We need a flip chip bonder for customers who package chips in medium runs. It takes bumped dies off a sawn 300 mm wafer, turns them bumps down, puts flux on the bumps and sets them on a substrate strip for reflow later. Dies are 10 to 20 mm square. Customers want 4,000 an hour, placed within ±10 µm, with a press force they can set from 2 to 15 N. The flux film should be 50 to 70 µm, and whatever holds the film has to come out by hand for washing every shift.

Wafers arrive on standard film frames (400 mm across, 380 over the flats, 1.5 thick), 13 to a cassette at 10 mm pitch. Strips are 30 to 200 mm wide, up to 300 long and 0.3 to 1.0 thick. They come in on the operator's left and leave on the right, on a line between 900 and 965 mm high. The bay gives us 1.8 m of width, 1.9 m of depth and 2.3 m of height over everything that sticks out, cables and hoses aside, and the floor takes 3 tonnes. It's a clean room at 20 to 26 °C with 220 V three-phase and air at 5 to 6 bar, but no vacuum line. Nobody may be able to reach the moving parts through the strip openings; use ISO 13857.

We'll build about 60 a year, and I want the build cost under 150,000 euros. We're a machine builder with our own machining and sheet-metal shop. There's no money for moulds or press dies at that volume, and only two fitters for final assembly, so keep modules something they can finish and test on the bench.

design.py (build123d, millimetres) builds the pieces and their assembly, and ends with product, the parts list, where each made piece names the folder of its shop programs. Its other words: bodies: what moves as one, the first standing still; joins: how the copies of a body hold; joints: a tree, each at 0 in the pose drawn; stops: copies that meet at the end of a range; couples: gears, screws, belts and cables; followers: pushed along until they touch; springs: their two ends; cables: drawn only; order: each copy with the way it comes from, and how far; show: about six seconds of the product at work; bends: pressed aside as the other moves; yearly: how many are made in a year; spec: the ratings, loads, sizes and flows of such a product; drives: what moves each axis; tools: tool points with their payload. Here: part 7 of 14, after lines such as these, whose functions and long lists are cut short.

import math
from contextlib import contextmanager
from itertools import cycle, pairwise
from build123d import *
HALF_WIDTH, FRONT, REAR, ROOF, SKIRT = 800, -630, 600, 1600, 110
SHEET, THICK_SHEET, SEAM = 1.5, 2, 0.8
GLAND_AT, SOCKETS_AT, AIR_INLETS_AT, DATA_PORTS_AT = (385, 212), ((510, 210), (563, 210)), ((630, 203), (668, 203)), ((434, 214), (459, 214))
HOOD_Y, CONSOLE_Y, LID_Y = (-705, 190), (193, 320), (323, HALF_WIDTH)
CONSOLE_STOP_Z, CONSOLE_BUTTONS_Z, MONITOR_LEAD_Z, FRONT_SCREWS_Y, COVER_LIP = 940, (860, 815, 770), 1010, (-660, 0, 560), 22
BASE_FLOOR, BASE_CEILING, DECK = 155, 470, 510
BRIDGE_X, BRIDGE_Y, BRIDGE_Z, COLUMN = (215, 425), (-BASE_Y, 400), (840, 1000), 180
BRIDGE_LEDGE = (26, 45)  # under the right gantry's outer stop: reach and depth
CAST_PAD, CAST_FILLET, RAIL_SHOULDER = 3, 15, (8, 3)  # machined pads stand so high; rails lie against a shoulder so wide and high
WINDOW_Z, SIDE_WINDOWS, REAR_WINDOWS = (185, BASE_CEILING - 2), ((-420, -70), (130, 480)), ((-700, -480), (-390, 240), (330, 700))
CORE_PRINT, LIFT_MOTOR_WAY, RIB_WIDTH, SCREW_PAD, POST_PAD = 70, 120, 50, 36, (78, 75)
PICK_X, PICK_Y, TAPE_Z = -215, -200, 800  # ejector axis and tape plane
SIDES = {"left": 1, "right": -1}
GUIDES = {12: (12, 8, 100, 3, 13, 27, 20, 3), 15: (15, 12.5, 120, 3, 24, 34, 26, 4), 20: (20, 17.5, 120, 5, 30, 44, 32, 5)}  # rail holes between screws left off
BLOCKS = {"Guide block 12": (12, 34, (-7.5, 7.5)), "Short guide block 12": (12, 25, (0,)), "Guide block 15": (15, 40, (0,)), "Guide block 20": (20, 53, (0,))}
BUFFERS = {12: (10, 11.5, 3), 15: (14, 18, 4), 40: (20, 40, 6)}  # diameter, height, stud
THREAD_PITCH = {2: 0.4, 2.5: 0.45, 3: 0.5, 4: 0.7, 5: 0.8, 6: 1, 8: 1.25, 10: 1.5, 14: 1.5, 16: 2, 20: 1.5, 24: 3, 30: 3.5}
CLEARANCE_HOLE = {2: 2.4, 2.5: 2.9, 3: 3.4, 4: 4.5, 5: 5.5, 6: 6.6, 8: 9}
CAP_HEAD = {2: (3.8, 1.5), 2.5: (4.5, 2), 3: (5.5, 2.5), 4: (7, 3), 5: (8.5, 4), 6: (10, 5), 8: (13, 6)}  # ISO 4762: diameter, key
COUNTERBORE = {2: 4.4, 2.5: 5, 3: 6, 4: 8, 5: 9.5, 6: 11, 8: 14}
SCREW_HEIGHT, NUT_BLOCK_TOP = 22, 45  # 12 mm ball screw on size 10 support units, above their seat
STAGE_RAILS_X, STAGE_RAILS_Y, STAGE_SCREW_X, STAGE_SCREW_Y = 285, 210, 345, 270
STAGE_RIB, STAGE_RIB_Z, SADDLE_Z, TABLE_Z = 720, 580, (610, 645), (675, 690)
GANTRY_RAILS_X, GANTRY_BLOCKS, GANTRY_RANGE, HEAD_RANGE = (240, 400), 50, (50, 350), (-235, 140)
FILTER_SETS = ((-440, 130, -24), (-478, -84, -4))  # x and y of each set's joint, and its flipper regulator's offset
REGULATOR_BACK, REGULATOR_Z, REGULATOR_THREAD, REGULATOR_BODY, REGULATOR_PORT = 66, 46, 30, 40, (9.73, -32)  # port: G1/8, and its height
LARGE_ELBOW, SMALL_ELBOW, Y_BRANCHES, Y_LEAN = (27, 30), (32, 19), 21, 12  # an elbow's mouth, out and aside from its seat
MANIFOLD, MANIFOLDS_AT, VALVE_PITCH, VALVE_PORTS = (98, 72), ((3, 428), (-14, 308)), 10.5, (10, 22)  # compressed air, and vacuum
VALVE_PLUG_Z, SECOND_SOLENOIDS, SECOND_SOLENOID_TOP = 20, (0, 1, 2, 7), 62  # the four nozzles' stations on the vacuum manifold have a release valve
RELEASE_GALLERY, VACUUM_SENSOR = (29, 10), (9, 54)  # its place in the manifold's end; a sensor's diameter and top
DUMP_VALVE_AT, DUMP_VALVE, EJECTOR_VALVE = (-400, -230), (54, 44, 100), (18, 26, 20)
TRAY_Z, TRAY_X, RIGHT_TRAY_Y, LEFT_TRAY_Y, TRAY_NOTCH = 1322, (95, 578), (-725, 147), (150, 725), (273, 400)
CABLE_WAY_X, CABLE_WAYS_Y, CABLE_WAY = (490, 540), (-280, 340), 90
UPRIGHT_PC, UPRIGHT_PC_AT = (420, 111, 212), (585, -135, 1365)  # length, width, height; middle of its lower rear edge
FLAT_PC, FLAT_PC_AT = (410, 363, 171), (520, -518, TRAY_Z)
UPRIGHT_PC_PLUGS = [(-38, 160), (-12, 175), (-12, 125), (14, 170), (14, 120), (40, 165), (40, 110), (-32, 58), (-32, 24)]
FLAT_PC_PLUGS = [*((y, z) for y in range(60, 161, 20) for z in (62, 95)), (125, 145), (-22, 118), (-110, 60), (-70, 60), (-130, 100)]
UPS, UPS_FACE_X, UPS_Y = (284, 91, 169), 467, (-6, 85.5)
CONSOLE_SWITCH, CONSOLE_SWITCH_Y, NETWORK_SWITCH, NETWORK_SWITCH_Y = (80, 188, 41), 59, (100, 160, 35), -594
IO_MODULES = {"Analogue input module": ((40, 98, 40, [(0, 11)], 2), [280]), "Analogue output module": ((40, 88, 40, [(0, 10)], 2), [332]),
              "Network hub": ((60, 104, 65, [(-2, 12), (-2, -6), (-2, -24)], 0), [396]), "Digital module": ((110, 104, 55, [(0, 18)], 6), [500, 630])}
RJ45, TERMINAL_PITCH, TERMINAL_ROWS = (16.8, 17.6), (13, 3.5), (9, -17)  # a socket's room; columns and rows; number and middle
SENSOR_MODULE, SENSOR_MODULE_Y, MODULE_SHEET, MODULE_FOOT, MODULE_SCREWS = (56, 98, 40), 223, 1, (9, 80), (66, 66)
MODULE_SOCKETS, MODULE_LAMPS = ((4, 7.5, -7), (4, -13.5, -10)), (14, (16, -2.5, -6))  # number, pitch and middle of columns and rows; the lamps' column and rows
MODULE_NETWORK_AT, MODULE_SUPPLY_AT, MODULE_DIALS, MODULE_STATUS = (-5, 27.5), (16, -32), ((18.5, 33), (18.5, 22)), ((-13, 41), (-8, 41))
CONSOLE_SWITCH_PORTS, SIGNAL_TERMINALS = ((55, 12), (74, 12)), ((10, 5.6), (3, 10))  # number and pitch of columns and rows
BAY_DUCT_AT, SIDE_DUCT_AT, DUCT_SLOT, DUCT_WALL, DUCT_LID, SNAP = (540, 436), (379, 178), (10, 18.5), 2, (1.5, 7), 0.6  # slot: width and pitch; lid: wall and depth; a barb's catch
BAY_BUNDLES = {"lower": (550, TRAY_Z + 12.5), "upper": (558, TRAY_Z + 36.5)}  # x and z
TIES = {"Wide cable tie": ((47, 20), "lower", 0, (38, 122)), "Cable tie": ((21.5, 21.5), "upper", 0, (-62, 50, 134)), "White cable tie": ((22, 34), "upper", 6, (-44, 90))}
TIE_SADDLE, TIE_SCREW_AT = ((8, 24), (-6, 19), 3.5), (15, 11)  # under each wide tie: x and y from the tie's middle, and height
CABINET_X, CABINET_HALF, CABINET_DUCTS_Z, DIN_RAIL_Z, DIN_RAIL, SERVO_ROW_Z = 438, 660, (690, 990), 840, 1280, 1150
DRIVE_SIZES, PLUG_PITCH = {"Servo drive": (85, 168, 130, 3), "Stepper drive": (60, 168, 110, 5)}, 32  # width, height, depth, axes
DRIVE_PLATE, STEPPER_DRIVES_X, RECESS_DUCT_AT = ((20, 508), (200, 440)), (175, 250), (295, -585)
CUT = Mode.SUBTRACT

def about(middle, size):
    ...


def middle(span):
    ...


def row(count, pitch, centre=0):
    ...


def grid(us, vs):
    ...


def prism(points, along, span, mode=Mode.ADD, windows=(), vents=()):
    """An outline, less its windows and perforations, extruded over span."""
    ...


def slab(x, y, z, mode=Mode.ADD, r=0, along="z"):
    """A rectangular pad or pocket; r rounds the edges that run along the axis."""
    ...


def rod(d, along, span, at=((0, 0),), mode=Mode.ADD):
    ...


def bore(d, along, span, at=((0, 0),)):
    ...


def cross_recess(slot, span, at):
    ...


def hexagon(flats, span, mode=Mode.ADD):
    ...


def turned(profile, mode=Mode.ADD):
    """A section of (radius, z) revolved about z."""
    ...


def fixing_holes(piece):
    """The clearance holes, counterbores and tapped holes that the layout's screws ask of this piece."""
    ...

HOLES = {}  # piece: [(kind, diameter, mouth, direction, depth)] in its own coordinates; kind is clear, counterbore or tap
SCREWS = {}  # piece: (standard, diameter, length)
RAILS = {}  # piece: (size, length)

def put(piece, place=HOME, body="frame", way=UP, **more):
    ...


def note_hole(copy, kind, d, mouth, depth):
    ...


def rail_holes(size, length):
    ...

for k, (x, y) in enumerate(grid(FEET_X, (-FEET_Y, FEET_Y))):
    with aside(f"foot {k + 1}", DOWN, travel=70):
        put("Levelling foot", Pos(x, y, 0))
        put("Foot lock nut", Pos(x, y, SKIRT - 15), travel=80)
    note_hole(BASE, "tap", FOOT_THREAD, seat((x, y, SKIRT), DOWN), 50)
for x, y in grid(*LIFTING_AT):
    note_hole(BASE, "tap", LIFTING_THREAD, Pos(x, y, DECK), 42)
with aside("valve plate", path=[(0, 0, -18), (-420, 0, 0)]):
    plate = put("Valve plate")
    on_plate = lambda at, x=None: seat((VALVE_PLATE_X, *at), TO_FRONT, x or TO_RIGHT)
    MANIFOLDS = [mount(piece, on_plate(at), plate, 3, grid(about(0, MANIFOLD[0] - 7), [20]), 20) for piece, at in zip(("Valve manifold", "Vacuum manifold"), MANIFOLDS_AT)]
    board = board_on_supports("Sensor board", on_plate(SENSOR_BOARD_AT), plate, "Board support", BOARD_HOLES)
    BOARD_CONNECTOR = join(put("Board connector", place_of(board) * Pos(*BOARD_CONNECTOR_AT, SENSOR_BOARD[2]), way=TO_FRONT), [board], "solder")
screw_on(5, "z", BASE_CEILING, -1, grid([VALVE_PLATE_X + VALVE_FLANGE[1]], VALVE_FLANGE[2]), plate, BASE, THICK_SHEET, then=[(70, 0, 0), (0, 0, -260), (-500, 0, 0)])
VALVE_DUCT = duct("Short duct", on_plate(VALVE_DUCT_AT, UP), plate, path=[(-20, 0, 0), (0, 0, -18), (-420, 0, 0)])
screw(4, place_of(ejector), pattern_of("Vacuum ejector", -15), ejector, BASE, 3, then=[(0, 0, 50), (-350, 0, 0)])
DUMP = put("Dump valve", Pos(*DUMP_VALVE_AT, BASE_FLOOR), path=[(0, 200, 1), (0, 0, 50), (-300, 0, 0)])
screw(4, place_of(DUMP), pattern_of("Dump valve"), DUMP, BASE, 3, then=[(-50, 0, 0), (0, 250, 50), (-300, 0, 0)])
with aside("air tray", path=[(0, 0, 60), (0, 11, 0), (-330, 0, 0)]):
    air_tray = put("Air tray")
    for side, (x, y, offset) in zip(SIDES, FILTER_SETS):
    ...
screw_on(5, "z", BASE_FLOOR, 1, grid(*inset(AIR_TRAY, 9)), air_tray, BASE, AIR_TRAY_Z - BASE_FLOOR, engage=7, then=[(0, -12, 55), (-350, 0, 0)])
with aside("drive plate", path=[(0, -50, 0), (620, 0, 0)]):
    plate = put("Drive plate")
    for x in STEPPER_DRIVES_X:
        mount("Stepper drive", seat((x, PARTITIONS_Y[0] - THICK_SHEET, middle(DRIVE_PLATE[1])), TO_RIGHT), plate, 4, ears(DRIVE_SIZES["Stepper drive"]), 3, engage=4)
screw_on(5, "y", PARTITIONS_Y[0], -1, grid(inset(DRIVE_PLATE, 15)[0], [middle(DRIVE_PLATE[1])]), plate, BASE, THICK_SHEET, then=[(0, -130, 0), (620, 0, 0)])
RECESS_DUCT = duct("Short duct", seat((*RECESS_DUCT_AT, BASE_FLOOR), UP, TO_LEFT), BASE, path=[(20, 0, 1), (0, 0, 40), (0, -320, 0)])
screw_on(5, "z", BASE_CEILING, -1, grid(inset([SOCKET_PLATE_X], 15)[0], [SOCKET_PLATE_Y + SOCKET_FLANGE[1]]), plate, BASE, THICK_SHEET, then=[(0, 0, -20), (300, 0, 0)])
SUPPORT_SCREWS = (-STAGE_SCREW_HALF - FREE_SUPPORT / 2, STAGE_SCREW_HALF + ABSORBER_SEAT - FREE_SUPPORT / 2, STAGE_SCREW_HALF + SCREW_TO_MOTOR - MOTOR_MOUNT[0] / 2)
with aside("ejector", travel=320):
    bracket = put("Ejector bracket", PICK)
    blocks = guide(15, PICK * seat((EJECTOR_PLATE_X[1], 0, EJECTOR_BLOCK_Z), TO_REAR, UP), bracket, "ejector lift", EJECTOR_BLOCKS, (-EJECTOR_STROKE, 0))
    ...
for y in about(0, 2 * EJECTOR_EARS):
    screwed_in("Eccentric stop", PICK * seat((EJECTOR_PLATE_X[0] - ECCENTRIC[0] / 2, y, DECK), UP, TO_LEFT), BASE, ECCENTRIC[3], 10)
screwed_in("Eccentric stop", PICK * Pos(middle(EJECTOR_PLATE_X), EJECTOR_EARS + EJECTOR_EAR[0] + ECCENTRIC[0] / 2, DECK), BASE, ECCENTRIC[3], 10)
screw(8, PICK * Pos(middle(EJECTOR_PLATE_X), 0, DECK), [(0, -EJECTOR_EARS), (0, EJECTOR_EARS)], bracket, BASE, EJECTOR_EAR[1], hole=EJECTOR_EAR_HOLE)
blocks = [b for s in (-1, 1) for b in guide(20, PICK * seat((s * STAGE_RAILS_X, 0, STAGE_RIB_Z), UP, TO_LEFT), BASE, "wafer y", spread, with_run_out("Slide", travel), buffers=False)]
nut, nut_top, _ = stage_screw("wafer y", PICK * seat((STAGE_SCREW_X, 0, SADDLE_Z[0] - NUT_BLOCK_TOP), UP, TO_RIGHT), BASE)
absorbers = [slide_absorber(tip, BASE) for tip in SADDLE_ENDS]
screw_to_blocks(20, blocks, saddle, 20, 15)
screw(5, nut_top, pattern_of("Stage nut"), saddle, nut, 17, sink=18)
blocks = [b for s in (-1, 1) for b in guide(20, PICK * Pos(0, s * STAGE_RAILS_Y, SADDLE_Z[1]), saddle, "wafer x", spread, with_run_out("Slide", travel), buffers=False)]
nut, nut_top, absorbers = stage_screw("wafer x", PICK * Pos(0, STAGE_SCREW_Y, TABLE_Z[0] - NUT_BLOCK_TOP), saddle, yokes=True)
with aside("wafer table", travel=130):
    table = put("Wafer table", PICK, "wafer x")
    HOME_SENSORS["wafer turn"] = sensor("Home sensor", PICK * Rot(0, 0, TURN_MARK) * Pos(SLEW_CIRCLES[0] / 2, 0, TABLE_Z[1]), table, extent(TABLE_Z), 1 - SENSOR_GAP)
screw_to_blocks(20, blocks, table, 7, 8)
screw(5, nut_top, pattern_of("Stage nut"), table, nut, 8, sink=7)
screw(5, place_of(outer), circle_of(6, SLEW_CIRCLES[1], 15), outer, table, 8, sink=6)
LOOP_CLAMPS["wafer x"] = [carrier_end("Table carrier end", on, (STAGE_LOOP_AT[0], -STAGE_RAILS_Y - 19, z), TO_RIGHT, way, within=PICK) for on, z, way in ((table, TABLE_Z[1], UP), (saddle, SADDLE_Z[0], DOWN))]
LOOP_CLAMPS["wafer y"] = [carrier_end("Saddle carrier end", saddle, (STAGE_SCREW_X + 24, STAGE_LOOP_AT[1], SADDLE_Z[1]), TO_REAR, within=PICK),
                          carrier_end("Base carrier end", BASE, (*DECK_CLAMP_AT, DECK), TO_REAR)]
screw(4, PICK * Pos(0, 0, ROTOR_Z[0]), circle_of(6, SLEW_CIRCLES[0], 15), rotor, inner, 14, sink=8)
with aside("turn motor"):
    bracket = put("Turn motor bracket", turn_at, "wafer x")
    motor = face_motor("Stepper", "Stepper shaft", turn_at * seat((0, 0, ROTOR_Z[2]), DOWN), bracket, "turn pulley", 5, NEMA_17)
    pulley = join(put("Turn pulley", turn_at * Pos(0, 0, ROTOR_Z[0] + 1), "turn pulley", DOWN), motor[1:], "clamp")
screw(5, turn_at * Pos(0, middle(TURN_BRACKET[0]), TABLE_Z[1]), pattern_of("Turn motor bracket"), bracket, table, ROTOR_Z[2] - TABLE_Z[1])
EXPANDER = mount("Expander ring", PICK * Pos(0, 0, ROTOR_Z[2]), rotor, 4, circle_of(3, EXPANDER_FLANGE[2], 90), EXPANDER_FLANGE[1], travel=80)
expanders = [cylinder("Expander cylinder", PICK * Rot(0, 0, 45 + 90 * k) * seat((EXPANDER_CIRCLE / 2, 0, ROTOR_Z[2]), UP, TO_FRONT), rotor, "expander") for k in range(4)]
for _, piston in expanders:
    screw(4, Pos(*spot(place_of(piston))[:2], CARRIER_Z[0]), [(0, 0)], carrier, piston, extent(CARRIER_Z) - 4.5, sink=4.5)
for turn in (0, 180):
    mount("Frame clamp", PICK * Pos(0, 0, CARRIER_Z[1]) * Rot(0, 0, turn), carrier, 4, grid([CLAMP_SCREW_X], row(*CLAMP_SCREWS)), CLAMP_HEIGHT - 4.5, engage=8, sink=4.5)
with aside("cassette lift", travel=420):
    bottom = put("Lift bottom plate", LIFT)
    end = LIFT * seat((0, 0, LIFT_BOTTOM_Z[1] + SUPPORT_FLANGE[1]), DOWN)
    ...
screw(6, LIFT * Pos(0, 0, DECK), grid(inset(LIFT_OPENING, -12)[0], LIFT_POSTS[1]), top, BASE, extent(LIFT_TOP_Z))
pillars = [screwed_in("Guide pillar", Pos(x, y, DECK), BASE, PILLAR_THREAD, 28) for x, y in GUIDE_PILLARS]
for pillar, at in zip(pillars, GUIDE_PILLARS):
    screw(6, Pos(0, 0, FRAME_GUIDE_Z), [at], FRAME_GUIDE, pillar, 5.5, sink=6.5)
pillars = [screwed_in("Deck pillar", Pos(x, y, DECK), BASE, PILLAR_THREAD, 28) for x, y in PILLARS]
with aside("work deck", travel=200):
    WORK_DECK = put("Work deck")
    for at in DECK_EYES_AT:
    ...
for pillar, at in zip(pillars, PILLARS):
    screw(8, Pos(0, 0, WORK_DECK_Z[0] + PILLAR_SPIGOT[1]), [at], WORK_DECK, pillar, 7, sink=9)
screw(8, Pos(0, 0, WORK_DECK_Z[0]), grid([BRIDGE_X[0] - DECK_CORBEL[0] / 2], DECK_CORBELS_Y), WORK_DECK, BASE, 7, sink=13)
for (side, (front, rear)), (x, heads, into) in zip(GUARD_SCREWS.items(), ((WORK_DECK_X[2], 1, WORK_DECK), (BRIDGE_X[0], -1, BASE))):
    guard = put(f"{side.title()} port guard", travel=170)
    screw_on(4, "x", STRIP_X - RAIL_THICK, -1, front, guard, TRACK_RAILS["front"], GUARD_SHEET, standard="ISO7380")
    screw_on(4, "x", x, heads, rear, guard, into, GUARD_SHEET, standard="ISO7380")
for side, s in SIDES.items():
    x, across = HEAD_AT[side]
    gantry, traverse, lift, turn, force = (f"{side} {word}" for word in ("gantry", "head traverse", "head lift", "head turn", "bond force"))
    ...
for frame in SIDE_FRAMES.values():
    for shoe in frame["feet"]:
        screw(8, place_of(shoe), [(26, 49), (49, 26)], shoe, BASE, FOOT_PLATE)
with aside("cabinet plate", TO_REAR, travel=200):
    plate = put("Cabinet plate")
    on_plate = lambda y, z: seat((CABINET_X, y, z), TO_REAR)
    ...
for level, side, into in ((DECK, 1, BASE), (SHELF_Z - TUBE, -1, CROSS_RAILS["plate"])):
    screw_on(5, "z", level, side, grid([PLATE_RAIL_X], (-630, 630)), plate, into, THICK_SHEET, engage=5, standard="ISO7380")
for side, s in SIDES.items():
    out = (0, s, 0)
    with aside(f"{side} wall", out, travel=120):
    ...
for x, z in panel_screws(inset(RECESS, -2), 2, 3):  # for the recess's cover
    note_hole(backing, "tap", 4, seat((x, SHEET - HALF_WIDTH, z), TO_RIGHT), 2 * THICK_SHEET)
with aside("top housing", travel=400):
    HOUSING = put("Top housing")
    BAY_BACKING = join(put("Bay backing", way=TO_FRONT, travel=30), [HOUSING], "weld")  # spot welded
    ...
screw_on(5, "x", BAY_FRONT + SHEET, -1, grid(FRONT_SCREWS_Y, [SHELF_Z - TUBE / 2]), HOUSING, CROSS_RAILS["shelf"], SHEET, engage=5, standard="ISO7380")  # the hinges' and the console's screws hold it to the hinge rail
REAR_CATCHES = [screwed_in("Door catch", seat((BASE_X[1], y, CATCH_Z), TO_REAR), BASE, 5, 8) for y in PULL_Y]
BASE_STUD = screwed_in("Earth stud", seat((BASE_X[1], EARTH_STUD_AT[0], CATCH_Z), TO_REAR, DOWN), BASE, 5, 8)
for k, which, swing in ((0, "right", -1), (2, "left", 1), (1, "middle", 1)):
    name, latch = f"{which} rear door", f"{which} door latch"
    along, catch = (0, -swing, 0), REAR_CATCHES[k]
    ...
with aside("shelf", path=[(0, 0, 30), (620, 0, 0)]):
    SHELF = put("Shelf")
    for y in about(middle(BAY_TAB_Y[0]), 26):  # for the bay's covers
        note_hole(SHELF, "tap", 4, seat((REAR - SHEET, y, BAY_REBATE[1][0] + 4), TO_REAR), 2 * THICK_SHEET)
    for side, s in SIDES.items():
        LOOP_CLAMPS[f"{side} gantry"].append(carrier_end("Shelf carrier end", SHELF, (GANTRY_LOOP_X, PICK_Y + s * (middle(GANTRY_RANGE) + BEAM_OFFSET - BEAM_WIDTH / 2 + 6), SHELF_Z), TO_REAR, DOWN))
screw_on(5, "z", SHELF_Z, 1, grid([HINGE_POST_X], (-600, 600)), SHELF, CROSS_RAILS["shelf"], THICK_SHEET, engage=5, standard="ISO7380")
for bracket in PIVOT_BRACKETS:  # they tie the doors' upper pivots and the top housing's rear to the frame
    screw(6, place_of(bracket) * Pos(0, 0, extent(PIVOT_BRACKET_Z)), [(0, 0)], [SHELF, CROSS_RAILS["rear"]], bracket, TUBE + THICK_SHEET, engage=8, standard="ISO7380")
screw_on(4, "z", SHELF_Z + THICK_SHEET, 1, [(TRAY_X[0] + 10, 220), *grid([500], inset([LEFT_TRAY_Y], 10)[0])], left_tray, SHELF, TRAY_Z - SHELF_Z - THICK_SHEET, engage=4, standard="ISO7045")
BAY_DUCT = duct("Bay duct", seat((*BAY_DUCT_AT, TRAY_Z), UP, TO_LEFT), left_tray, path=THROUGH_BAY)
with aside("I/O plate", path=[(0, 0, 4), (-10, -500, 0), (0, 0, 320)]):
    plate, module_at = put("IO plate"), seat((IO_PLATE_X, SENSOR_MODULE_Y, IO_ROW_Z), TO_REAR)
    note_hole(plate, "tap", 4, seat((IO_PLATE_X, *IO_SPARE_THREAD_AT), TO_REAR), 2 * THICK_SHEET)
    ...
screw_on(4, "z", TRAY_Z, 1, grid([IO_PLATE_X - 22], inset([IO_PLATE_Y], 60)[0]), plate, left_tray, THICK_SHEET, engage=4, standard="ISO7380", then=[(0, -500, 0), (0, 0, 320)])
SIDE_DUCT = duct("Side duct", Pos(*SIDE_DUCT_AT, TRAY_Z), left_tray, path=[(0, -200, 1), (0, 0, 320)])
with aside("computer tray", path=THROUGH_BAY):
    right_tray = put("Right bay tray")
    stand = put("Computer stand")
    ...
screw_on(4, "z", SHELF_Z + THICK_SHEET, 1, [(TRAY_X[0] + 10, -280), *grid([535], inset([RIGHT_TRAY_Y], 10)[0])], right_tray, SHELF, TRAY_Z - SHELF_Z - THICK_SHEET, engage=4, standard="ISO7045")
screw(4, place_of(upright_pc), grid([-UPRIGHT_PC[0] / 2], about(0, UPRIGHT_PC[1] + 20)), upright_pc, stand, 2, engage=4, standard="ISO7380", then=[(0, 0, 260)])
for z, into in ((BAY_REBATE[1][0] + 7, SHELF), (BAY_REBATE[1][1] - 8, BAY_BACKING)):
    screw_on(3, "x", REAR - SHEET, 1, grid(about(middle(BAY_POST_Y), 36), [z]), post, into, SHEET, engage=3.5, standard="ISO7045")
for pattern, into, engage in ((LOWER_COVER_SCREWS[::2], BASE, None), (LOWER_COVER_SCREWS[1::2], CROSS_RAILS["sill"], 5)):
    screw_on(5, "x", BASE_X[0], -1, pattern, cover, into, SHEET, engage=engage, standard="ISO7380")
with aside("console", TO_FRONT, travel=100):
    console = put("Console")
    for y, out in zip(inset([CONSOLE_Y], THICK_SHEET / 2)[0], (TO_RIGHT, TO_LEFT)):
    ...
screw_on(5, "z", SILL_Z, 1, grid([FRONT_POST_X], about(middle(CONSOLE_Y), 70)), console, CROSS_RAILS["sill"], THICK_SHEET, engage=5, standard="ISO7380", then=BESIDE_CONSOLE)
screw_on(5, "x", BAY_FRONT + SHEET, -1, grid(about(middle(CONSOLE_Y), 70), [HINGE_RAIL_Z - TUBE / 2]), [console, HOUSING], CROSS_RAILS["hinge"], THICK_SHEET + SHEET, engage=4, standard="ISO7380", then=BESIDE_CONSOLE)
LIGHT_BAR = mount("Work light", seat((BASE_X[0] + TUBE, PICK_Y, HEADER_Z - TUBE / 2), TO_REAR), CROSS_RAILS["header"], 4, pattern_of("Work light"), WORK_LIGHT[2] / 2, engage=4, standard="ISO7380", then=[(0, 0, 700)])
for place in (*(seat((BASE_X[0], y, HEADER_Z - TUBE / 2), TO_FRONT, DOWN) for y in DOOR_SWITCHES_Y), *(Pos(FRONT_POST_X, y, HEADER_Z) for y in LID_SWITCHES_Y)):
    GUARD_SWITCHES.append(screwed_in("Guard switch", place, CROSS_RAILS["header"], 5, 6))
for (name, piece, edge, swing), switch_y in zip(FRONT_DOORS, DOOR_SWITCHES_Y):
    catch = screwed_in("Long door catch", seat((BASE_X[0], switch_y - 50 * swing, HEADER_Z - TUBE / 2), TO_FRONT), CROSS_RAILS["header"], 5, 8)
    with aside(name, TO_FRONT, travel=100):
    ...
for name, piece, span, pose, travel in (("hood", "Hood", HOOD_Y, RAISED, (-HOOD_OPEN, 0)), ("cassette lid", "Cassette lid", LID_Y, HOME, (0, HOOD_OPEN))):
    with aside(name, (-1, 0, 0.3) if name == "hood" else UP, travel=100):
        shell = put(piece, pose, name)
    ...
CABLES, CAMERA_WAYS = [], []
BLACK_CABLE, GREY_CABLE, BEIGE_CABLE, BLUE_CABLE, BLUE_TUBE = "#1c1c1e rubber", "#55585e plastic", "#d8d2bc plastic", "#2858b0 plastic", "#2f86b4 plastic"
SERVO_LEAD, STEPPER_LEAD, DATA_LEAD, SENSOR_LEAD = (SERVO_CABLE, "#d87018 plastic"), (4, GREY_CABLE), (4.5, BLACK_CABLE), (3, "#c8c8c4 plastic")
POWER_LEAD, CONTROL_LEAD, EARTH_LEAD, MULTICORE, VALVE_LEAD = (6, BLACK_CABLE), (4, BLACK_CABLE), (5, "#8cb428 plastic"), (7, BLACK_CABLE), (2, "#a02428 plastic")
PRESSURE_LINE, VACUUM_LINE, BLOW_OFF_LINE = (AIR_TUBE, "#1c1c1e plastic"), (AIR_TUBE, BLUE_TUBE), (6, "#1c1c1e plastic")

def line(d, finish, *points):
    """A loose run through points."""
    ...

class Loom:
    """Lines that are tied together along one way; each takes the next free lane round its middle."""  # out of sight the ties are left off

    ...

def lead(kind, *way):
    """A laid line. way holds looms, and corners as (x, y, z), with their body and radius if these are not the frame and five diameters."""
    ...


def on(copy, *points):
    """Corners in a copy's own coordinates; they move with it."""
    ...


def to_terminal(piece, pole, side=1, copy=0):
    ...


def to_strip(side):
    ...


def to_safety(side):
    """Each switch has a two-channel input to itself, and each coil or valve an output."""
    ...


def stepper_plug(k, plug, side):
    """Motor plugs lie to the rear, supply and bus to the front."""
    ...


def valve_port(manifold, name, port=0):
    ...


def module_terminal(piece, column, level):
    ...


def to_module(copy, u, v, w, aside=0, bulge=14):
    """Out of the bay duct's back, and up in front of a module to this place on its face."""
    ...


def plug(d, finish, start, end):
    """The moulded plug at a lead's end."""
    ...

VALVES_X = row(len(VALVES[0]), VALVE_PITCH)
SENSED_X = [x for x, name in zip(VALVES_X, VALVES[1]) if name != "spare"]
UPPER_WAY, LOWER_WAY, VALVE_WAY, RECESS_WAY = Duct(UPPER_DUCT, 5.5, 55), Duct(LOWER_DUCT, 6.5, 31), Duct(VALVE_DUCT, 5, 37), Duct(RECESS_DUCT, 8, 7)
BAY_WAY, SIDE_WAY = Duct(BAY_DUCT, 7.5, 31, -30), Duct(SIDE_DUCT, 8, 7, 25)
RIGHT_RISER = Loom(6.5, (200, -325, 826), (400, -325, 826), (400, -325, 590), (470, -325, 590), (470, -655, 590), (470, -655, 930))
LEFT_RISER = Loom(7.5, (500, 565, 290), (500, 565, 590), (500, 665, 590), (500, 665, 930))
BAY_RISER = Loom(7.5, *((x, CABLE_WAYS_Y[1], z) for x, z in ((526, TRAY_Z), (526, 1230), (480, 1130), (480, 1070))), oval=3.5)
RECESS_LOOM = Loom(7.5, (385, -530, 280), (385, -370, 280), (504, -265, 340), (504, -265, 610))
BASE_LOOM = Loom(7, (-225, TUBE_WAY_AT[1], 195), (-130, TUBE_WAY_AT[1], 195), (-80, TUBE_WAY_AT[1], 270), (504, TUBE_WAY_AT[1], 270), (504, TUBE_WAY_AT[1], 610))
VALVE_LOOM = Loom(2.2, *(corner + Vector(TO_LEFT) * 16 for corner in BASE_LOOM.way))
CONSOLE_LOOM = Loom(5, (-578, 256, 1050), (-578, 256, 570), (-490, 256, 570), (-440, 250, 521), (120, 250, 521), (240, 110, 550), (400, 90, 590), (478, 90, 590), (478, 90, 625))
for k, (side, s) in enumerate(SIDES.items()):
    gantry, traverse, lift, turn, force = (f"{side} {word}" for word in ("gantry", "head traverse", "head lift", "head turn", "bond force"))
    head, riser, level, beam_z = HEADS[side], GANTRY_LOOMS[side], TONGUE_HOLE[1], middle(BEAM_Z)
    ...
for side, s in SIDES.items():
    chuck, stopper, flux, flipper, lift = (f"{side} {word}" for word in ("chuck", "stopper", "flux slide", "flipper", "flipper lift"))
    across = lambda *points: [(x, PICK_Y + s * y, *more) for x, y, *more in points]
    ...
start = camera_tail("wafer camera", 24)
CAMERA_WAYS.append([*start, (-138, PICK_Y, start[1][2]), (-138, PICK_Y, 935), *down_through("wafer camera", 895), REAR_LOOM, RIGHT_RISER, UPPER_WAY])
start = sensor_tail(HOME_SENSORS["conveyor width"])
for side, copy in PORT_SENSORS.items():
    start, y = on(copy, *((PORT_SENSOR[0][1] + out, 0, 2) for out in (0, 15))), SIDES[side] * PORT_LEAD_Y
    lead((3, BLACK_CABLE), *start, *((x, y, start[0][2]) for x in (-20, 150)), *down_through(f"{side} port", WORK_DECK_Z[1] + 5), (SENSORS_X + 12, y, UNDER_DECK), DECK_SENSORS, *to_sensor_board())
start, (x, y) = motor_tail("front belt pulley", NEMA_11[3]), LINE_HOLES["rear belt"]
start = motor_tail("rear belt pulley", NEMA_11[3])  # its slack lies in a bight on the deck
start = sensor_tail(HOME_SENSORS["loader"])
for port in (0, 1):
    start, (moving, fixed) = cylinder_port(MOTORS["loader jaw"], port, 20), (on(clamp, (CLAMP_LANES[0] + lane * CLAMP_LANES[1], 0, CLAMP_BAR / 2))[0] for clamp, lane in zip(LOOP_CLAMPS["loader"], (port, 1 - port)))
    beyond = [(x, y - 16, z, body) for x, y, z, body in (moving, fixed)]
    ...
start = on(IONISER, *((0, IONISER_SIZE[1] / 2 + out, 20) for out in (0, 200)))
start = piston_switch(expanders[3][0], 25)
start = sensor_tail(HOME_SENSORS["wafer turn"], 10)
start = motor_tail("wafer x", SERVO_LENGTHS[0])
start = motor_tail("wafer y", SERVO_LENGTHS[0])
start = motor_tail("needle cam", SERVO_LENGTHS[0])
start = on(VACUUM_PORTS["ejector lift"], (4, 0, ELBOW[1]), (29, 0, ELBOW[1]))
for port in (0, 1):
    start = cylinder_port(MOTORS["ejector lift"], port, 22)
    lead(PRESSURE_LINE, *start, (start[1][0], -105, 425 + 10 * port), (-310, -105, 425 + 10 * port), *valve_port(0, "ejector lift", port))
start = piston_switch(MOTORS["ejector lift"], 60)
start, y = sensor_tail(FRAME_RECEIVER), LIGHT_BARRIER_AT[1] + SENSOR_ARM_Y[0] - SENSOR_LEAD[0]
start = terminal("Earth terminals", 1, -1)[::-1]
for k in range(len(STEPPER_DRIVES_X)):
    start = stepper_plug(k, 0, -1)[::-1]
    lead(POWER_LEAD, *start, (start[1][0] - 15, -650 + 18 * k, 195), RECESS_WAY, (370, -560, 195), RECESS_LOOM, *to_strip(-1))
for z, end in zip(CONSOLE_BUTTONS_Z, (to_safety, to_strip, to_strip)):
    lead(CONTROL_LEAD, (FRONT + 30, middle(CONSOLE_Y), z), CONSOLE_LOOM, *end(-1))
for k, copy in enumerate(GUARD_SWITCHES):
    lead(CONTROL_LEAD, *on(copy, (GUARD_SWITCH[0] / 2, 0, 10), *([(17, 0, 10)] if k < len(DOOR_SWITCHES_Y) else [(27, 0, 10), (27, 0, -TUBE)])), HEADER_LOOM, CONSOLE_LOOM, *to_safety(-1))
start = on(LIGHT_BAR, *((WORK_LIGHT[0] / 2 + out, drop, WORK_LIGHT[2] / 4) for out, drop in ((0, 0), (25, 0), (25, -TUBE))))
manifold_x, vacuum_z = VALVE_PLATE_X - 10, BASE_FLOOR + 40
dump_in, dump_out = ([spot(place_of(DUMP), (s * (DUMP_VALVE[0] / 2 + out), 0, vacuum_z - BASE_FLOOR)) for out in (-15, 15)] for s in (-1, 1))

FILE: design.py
line(12, BLACK_CABLE, *dump_out, (-322, -195, 240), (-305, -140, 340), (-275, -118, 405), (manifold_x, -72, 436), (manifold_x, -42, 436))
lead(CONTROL_LEAD, *on(DUMP, *((0, 0, DUMP_VALVE[2] + out) for out in (0, 25))), (-350, -100, 280), (-345, 100, 290), (-290, 110, 208), BASE_LOOM, *to_safety(-1))
lead(CONTROL_LEAD, *on("Vacuum ejector-1", *((0, 45 + EJECTOR_VALVE[1] + out, 75) for out in (0, 20))), (-280, 128, 200), BASE_LOOM, *to_strip(-1))
for k, (x, _, _) in enumerate(FILTER_SETS):
    port_z, outlet = REGULATOR_PORT[1], on(f"Small elbow-{k + 1}", *((up, 0, SMALL_ELBOW[0]) for up in (5, 95)))
    lead(BLOW_OFF_LINE, *on(f"Flipper regulator-{k + 1}", (0, 15, port_z), (0, 50, port_z), (50, 50, port_z + 20)), *valve_port(0, "release air", k))
    gallery = on(MANIFOLDS[1], *(((2 * k - 1) * (MANIFOLD[0] / 2 + out), *RELEASE_GALLERY) for out in (30, -8)))
    lead(BLOW_OFF_LINE, *outlet, *([(-345, -120, 420), (-330, -93, 360)] if k else [(-375, -55, 432), (-375, -55, 465), (-350, 70, 465), (-330, 92, 420), (-320, 70, 350)]), *gallery)
    switch = f"Pressure switch-{k + 1}"
    lead(SENSOR_LEAD, *on(switch, (-50, 30 * k - 15, 12), (-50, 90 * k - 45, 14)), (x - 50, 23, 320), (-400, 23, 250), (-340, 100, 215), (-290, 110, 200), BASE_LOOM, *to_strip(-1))
for k, x in enumerate(SENSED_X):
    top = VACUUM_SENSOR[1]
    lead(VALVE_LEAD, *on(MANIFOLDS[1], (x, VALVE_PORTS[1], top), (x, VALVE_PORTS[1], top + 10), (x, 38 + 2 * k, top + 10), (-MANIFOLD[0] / 2 - 20, 38 + 2 * k, top)), VALVE_WAY, VALVE_LOOM, *to_strip(-1))
for copy, stations, tip in (*((copy, range(len(VALVES_X)), -MANIFOLD[1] / 2) for copy in MANIFOLDS), (MANIFOLDS[1], SECOND_SOLENOIDS, SECOND_SOLENOID_TOP)):
    for k in stations:
        level, z = tip + math.copysign(12 + 2 * (k // 2), tip), VALVE_PLUG_Z + 2 * (k % 2)
        lead(VALVE_LEAD, *on(copy, (VALVES_X[k], tip, z), (VALVES_X[k], level, z), (-MANIFOLD[0] / 2 - 20, level, z)), VALVE_WAY, VALVE_LOOM, *to_strip(-1))
lead(MULTICORE, *on(BOARD_CONNECTOR, (-14, 0, 22), (-42, 0, 22), (-42, -225, 22)), BASE_LOOM, *to_strip(-1))


# Electronics bay
def along_the_bay(bundle, y):
    """The next free lane of a bundle, from y through the ties to the duct's mouth."""
    lane, ties = bundle.lane()[0], sorted(at for *_, places in TIES.values() for at in places)
    return [(lane.X, at, lane.Z) for at in (y, *ties, LEFT_TRAY_Y[0] - 5)]


def from_vision_computer(k):
    y, z = FLAT_PC_AT[1] + FLAT_PC_PLUGS[k][0], TRAY_Z + FLAT_PC_PLUGS[k][1]
    plug(12, "nickel" if FLAT_PC_PLUGS[k][0] > 0 else GREY_CABLE, *((FLAT_PC_AT[0] + out, y, z) for out in (16, 32)))
    return [(FLAT_PC_AT[0] + 16, y, z), (580, y + 3, z), (572, y + 50, TRAY_Z + 18), *along_the_bay(LOWER_BUNDLE, y + 120)]


def from_sequence_computer(k):
    """The first lead is tied on top of the bundle."""
    (x, level), y, z = BAY_BUNDLES["upper"], UPRIGHT_PC_AT[1] + UPRIGHT_PC_PLUGS[k][0], UPRIGHT_PC_AT[2] + UPRIGHT_PC_PLUGS[k][1]
    lane = along_the_bay(UPPER_BUNDLE, -74) if k else [(x, at, level + 17.5) for at in (-54, 130)]
    return [(UPRIGHT_PC_AT[0] + 8, y, z), (REAR + 26 + (z - level) / 5, y, z), (REAR + 20, y, min(lane[0][2], level) - 6), (lane[0][0] + 6, lane[0][1] - 16, min(lane[0][2], level) - 6), *lane]


def network_socket(copy, k, side=1):
    _, _, depth, sockets, _ = IO_MODULES[copy.rpartition("-")[0]][0] if "Sensor" not in copy else (*SENSOR_MODULE, [MODULE_NETWORK_AT], 0)
    u, v = sockets[k][0] + side * RJ45[0] / 2, sockets[k][1]
    plug(11, BLACK_CABLE, *on(copy, (u, v, depth), (u, v, depth + 16)))
    return u, v, depth


LOWER_BUNDLE, UPPER_BUNDLE = (Loom(pitch, *((x, y, z) for y in RIGHT_TRAY_Y), oval=oval, lanes=lanes) for (x, z), pitch, oval, lanes in zip(BAY_BUNDLES.values(), (6.5, 7), (0.4, 1), (19, 7)))
UPS_BACK, DOWN_FROM_BAY, BEHIND_UPS = UPS_FACE_X - UPS[0], [BAY_WAY, BAY_RISER], [BAY_WAY, SIDE_WAY]

SPARE_COIL = [(398 + (64 + k // 6 * 3) * math.cos(k * math.pi / 3), -652 + (62 + k) * math.sin(k * math.pi / 3), 176 + 2.2 * k, "frame", 80) for k in range(5, 26)]
servo_buses = [[*DOWN_FROM_BAY, UPPER_WAY, (CABINET_X + 45, y + 20, SERVO_ROW_Z - DRIVE_SIZES["Servo drive"][1] / 2)] for y in SERVO_DRIVES_Y]
stepper_buses = [[*DOWN_FROM_BAY, UPPER_WAY, RIGHT_RISER, (504, -400, 590), (504, -330, 590), RECESS_LOOM, *([(380, -620, 290)] if k else [(345, -600, 195), (360, -712, 190), *SPARE_COIL, (335, -580, 250)]), *stepper_plug(k, 1, -1)] for k in range(len(STEPPER_DRIVES_X))]
data_ports = [[*DOWN_FROM_BAY, UPPER_WAY, LEFT_RISER, (520, y, z), (REAR - 18, y, z)] for y, z in DATA_PORTS_AT]
backups = [[*BEHIND_UPS, *((UPS_BACK - x, at, TRAY_Z + z) for x, at, z in ((45, SIDE_DUCT_AT[1], 45), (45, y, 118), (0, y, 118)))] for y in UPS_Y]
switch_back, switch_z = UPS_FACE_X - CONSOLE_SWITCH[0], TRAY_Z + UPS[2] + CONSOLE_SWITCH[2] / 2
screens = [[*BEHIND_UPS, (225, SIDE_DUCT_AT[1], switch_z), (switch_back - 60, y, switch_z), (switch_back, y, switch_z)] for y in row(3, 30, CONSOLE_SWITCH_Y)]
screens[2][:3] = [(500, 148, 1438), (330, 148, 1450), (320, 130, switch_z)]
hub = to_module("Network hub-1", *network_socket("Network hub-1", 2), 45, 40)
uplinks = [on("Network switch-1", *((x, row(8, 16)[k], z) for x, z in ((45, 25 - FLAT_PC[2]), (45, NETWORK_SWITCH[2] / 2), (-8, NETWORK_SWITCH[2] / 2)))) for k in (0, 1)]
controls = [[*DOWN_FROM_BAY, *end] for end in (to_terminal("Head drive", 6), *(to_strip(1) for _ in SIDES))]  # serial link, and each side's light triggers
triggers = [[*DOWN_FROM_BAY, UPPER_WAY, (CABINET_X + 45, y - 20, SERVO_ROW_Z - DRIVE_SIZES["Servo drive"][1] / 2)] for y in SERVO_DRIVES_Y]  # the drives trigger the cameras on the fly
ends = (*((DATA_LEAD, DOWN_FROM_BAY + way[::-1]) for way in CAMERA_WAYS), *((MULTICORE, way) for way in (*triggers, *controls, data_ports[0])), ((8, GREY_CABLE), backups[0]), (MULTICORE, screens[0]), (MULTICORE, hub))
for k, (kind, end) in enumerate(ends):
    lead(kind, *from_vision_computer(k), *end)
lead((5, BEIGE_CABLE), *on("Vision computer-1", *((x, *FLAT_PC_PLUGS[-1]) for x in (16, 65))), (585, -640, TRAY_Z + 25), *uplinks[0])
lead(DATA_LEAD, *uplinks[1][::-1], *along_the_bay(LOWER_BUNDLE, NETWORK_SWITCH_Y), *data_ports[1])
lead(CONTROL_LEAD, *on("Network switch-1", *((-x, 0, 8) for x in (NETWORK_SWITCH[0], FLAT_PC[0] - 15))), (UPS_BACK - 58, -300, TRAY_Z + FLAT_PC[2] + 8), *((UPS_BACK - x, UPS_Y[0], TRAY_Z + 90) for x in (58, 0)))
sheaths = ((11, BEIGE_CABLE), MULTICORE, MULTICORE, (6, BLUE_CABLE), MULTICORE, (7, GREY_CABLE), MULTICORE, (6, BLUE_CABLE), (7, GREY_CABLE))
for k, (kind, end) in enumerate(zip(sheaths, (screens[2], *servo_buses, *stepper_buses, [*DOWN_FROM_BAY, *to_safety(1)], backups[1]))):
    start = from_sequence_computer(k)
    plug(kind[0] + 6, kind[1], start[0], (start[0][0] + 14, *start[0][1:]))
    lead(kind, *start, *end)

for piece, (_, bundle, rise, places) in TIES.items():
    for y in places:
        x, z = BAY_BUNDLES[bundle]
        put(piece, Pos(x, y, z + rise), in_place="tied")
        if bundle == "lower":
            note_hole(right_tray, "tap", 3, Pos(x, y, TRAY_Z) * Pos(*TIE_SCREW_AT, 0), 2 * THICK_SHEET)

# The service lead lies on the console switch, whose keyboard and mouse leads pass round its side
service = [(UPRIGHT_PC_AT[0] - 3, -95, 1440), (REAR - 2, -90, 1440), (590, -58, 1448), (560, -58, 1462), (505, -62, 1483), (477, -24, 1519), (468, 14, 1536), (460, 48, 1538), (460, 76, 1538)]
line(7, GREY_CABLE, *service[:-1])
plug(12, BLACK_CABLE, *service[-2:])
for k, (y, z) in enumerate(CONSOLE_SWITCH_PORTS):
    start = on("Console switch-1", *((x, y, z) for x in (0, 14, 34)), (28, 104 + 5 * k, -20), (-110, 104 + 5 * k, 0))
    plug(9, BLACK_CABLE, *start[:2])
    lead(DATA_LEAD, start[0], *start[2:], *screens[0][2::-1], BAY_RISER, *to_strip(1))

# Fieldbus, in a star from the hub
for copy, port, aside in (("Sensor module cover-1", (1, 1), 92), ("Analogue input module-1", (1, -1), 34), ("Digital module-1", (2, -1), 46), ("Digital module-2", (0, 1), 46)):
    lead(POWER_LEAD, *to_module(copy, *network_socket(copy, 0), aside, 36)[:0:-1], *to_module("Network hub-1", *network_socket("Network hub-1", *port), 52, 44))
start, end = ([on(copy, (u, v, w + out))[0] for out in outs] for copy, (u, v, w), outs in (("Analogue output module-1", network_socket("Analogue output module-1", 0), (0, 62)),
                                                                                         ("Network hub-1", network_socket("Network hub-1", 0, -1), (42, 0))))
lead(POWER_LEAD, *start, *end)

# Field leads to the cabinet's terminal strip, and 24 V from the distribution block
for column, level in ((0, 0), (1, 0), (2, 0), (3, 0), (0, 2), (1, 3)):
    socket = (row(*MODULE_SOCKETS[0])[column], row(*MODULE_SOCKETS[1])[level], SENSOR_MODULE[2] - 5)
    lead(CONTROL_LEAD, *to_module("Sensor module cover-1", *socket, -8 - socket[0] / 2, 24 - 3 * level)[::-1], BAY_RISER, *to_strip(1))
blocks = iter(grid(row(*SIGNAL_TERMINALS[0]), row(*SIGNAL_TERMINALS[1])[1:]))
supplies = [("Sensor module cover-1", *MODULE_SUPPLY_AT, SENSOR_MODULE[2] - 5), ("Network hub-1", -15, -41, IO_MODULES["Network hub"][0][2] + 8)]
for piece, ((_, _, _, _, columns), places) in IO_MODULES.items():
    for copy in (f"{piece}-{k + 1}" for k in range(len(places)) if columns):
        supplies.append((copy, *module_terminal(piece, 0, 0)))
        for column in (0, 1):
            lead(POWER_LEAD, *to_module(copy, *module_terminal(piece, column * (columns // 2), 5), 6 * column - 24 * ("input" in piece), 20)[::-1], BAY_RISER, *to_strip(1))
for supply in supplies:
    lead((2.5, BLUE_CABLE), *to_module(*supply, 8)[:0:-1], *to_module("Signal terminals-1", *next(blocks), 36))
    lead((2.5, BLUE_CABLE), *to_module(supply[0], supply[1], supply[2] + 2.5, supply[3], 11, 17)[:0:-1], *to_module("Signal terminals-1", *next(blocks), 36))
lead(CONTROL_LEAD, *to_module("Signal terminals-1", *list(blocks)[-1], 36)[::-1], BAY_RISER, *to_strip(1))
for k, y in enumerate(UPS_Y):
    lead(POWER_LEAD, *((UPS_BACK - x, y, TRAY_Z + 30) for x in (0, 55 + 8 * k)), (UPS_BACK - 55 - 8 * k, CABLE_WAYS_Y[0] + 15, TRAY_Z + 20), (510 + 8 * k, CABLE_WAYS_Y[0] + 15, TRAY_Z + 20),
         (510 + 8 * k, CABLE_WAYS_Y[0] + 15, 1060), *to_terminal("Branch breakers", 4 + k))
for k, end in enumerate((to_terminal("Branch breakers", 3, -1), [LOWER_WAY, *((478, 698, z) for z in CABINET_DUCTS_Z), (478, 600, CABINET_DUCTS_Z[1]), UPPER_WAY, BAY_RISER, *screens[1]])):
    lead(DATA_LEAD, *on("Monitor-1", (20 * k, 95, 11), (20 * k, 200, 11)), *((x, middle(CONSOLE_Y) - 3 + 6 * k, MONITOR_LEAD_Z) for x in (FRONT - 60, FRONT + 15)), CONSOLE_LOOM, *end)

# ================================================================ PIECES
PIECES = {}
WHITE, BLUE, CAST_WHITE = "#deded8 paint", "#2c4a86 paint", "#e2e0d6 paint"
BLACK, GREY, BEIGE = "black plastic", "#8c9094 plastic", "#d6d2c2 plastic"
DC01, S235, STAINLESS, GALVANISED = "steel DC01", "mild steel S235", "stainless steel 304", "galvanised steel DX51D"
AL6061, AL5052, TOOLING_PLATE = "aluminium 6061-T6", "aluminium 5052-H32", "aluminium tooling plate"


def made(piece, material, finish="aluminium", **more):
    PIECES[piece] = {"folder": piece.lower().replace(" ", "_"), "material": material, "finish": finish, **more}


def bought(piece, name, finish, material="steel", grams=None, threads=(), **more):
    """A bought part lists the tapped holes that the layout's screws go into."""
    threads = [*tapped(piece), *threads]
    PIECES[piece] = {"bought": name, "finish": finish, "material": material, **({"grams": grams} if grams else {}), **({"threads": threads} if threads else {}), **more}


def thread(d, start, end, male=False, pitch=None):
    """start and end are points, or heights on the z axis."""
    start, end = ((0, 0, p) if isinstance(p, (int, float)) else p for p in (start, end))
    return {"male": male, "d": d, "pitch": pitch or THREAD_PITCH[d], "from": start, "to": end}


def tapped(piece, *sizes):
    """The piece's threads of these sizes, or all of them."""
    return [thread(d, mouth, tuple(Vector(mouth) + Vector(way) * depth)) for kind, d, mouth, way, depth in HOLES.get(piece, ()) if kind == "tap" and d in (sizes or [d])]


# ---- Screws and guides
def make_screw(standard, d, length):
    with BuildPart() as part:
        lead = min(0.12 * d, 0.6)
        shank = [(0, -length), (d / 2 - lead, -length), (d / 2, lead - length), (d / 2, 0)]
        if standard == "ISO4762":
            head, key = CAP_HEAD[d]
            turned([*shank, (head / 2, 0), (head / 2, 0.9 * d), (0.45 * head, d), (0, d)])
            hexagon(key, (0.45 * d, d), CUT)
        elif standard == "ISO7380":
            head = {3: 5.7, 4: 7.6, 5: 9.5, 6: 10.5}[d]
            turned([*shank, (head / 2, 0), (head / 2, 0.1 * d), (0.75 * d, 0.36 * d), (0.4 * d, 0.55 * d), (0, 0.55 * d)])
            hexagon(0.62 * d, (0.2 * d, 0.55 * d), CUT)
        else:
            head, high = {3: (5.6, 2.4), 4: (8, 3.1)}[d]
            turned([*shank, (head / 2, 0), (head / 2, 0.45 * high), (0.3 * head, high), (0, high)])
            cross_recess((d, 0.2 * d), (0.4 * high, high), [(0, 0)])
    return part.part


PIECES.update({piece: {"bought": f"{standard} M{d}x{length}", "finish": "stainless steel"} for piece, (standard, d, length) in SCREWS.items()})


def make_guide_rail(size, length):
    width, height, _, d = GUIDES[size][:4]
    with BuildPart() as part:
        slab(about(0, length), about(0, width), (0, height))
        for s in (-1, 1):  # raceways
            slab(about(0, length), (s * 0.42 * width, s * width), (0.45 * height, 0.75 * height), CUT)
        bore(CLEARANCE_HOLE[d], "z", (0, height), rail_holes(size, length))
        bore(COUNTERBORE[d], "z", (height - d - 1.5, height), rail_holes(size, length))
    return part.part


def make_guide_block(piece):
    size, length, _ = BLOCKS[piece]
    rail_width, rail_height, _, _, height, width = GUIDES[size][:6]
    play, end_cap = 0.03, length / 7
    with BuildPart() as part:
        slab(about(0, length - 2 * end_cap), about(0, width), (0.3 * rail_height, height))
        slab(about(0, length), about(0, width - 1), (0.3 * rail_height, height - 0.5), r=(0, 0, 1, 1), along="x")  # ball returns with their wipers
        for s in (-1, 1):  # grease ports
            bore(size / 8, "x", (s * (length / 2 - end_cap), s * length / 2), [(0, (rail_height + height) / 2)])
        slab(about(0, length), about(0, rail_width + 2 * play), (0, rail_height + play), CUT)
        for s in (-1, 1):  # ball rows
            slab(about(0, length), (s * (0.42 * rail_width + play), s * 0.6 * rail_width), (0.45 * rail_height + play, 0.75 * rail_height - play))
        fixing_holes(piece)
    return part.part


def make_buffer(size):
    across, high, stud = BUFFERS[size]
    with BuildPart() as part:
        rod(across, "z", (0, high))
        rod(stud, "z", (-1.5 * stud, 0))
    return part.part


for piece, (size, _) in RAILS.items():
    bought(piece, f"profile rail linear guide size {size}", "steel")
for piece, (size, _, _) in BLOCKS.items():
    bought(piece, f"profile rail linear guide size {size}", "steel")
for size, (across, high, stud) in BUFFERS.items():
    bought(f"Buffer {size}", f"steel stop pin {across} x {high} with urethane jacket, M{stud}", BLACK, threads=[thread(stud, 0, -1.5 * stud, True)])


# ---- Base
def cored_window(along, span, u, z=WINDOW_Z, corner=(90, 50), r=30):
    """A window with slanted corners through a cast wall."""
    a, b = corner
    prism([(*p, r) for p in ((u[0] + a, z[0]), (u[1] - a, z[0]), (u[1], z[0] + b), (u[1], z[1] - b), (u[1] - a, z[1]), (u[0] + a, z[1]), (u[0], z[1] - b), (u[0], z[0] + b))], along, span, CUT)


def rounded_room(x, y, z):
    room = Solid.make_box(x[1] - x[0], y[1] - y[0], z[1] - z[0], Plane((x[0], y[0], z[0])))
    add(room.fillet(CAST_FILLET, room.edges()), mode=CUT)


def cast_rib(x, y, top):
    """A rib along y on the deck, with a fillet at each side of its root."""
    low, r = DECK - CAST_PAD, CAST_FILLET / 2
    prism([(x[0] - r - 1, low - 1), (x[1] + r + 1, low - 1), (x[1] + r + 1, low), (x[1], low, r), (x[1], top), (x[0], top), (x[0], low, r), (x[0] - r - 1, low)], "y", y)


STAGE_RIBS_X, STAGE_RIBS_Y = [about(x, RIB_WIDTH) for x in about(PICK_X, 2 * STAGE_RAILS_X)], about(PICK_Y, STAGE_RIB)
SCREW_PADS_X, SCREW_PADS_Z = (STAGE_RIBS_X[1][1], PICK_X + STAGE_SCREW_X + SCREW_PAD), SADDLE_Z[0] - NUT_BLOCK_TOP

SCREW_PADS_Y = [about(PICK_Y - along, SCREW_PAD) for along in SUPPORT_SCREWS]
STAGE_SHOULDER_X = (STAGE_RIBS_X[0][0], middle(STAGE_RIBS_X[0]) - GUIDES[20][0] / 2)
GANTRY_SHOULDER_X = (BRIDGE_X[0], GANTRY_RAILS_X[0] - GUIDES[20][0] / 2)
BRIDGE_TOP_Y = (BRIDGE_Y[0] - BRIDGE_LEDGE[0], BRIDGE_Y[1])
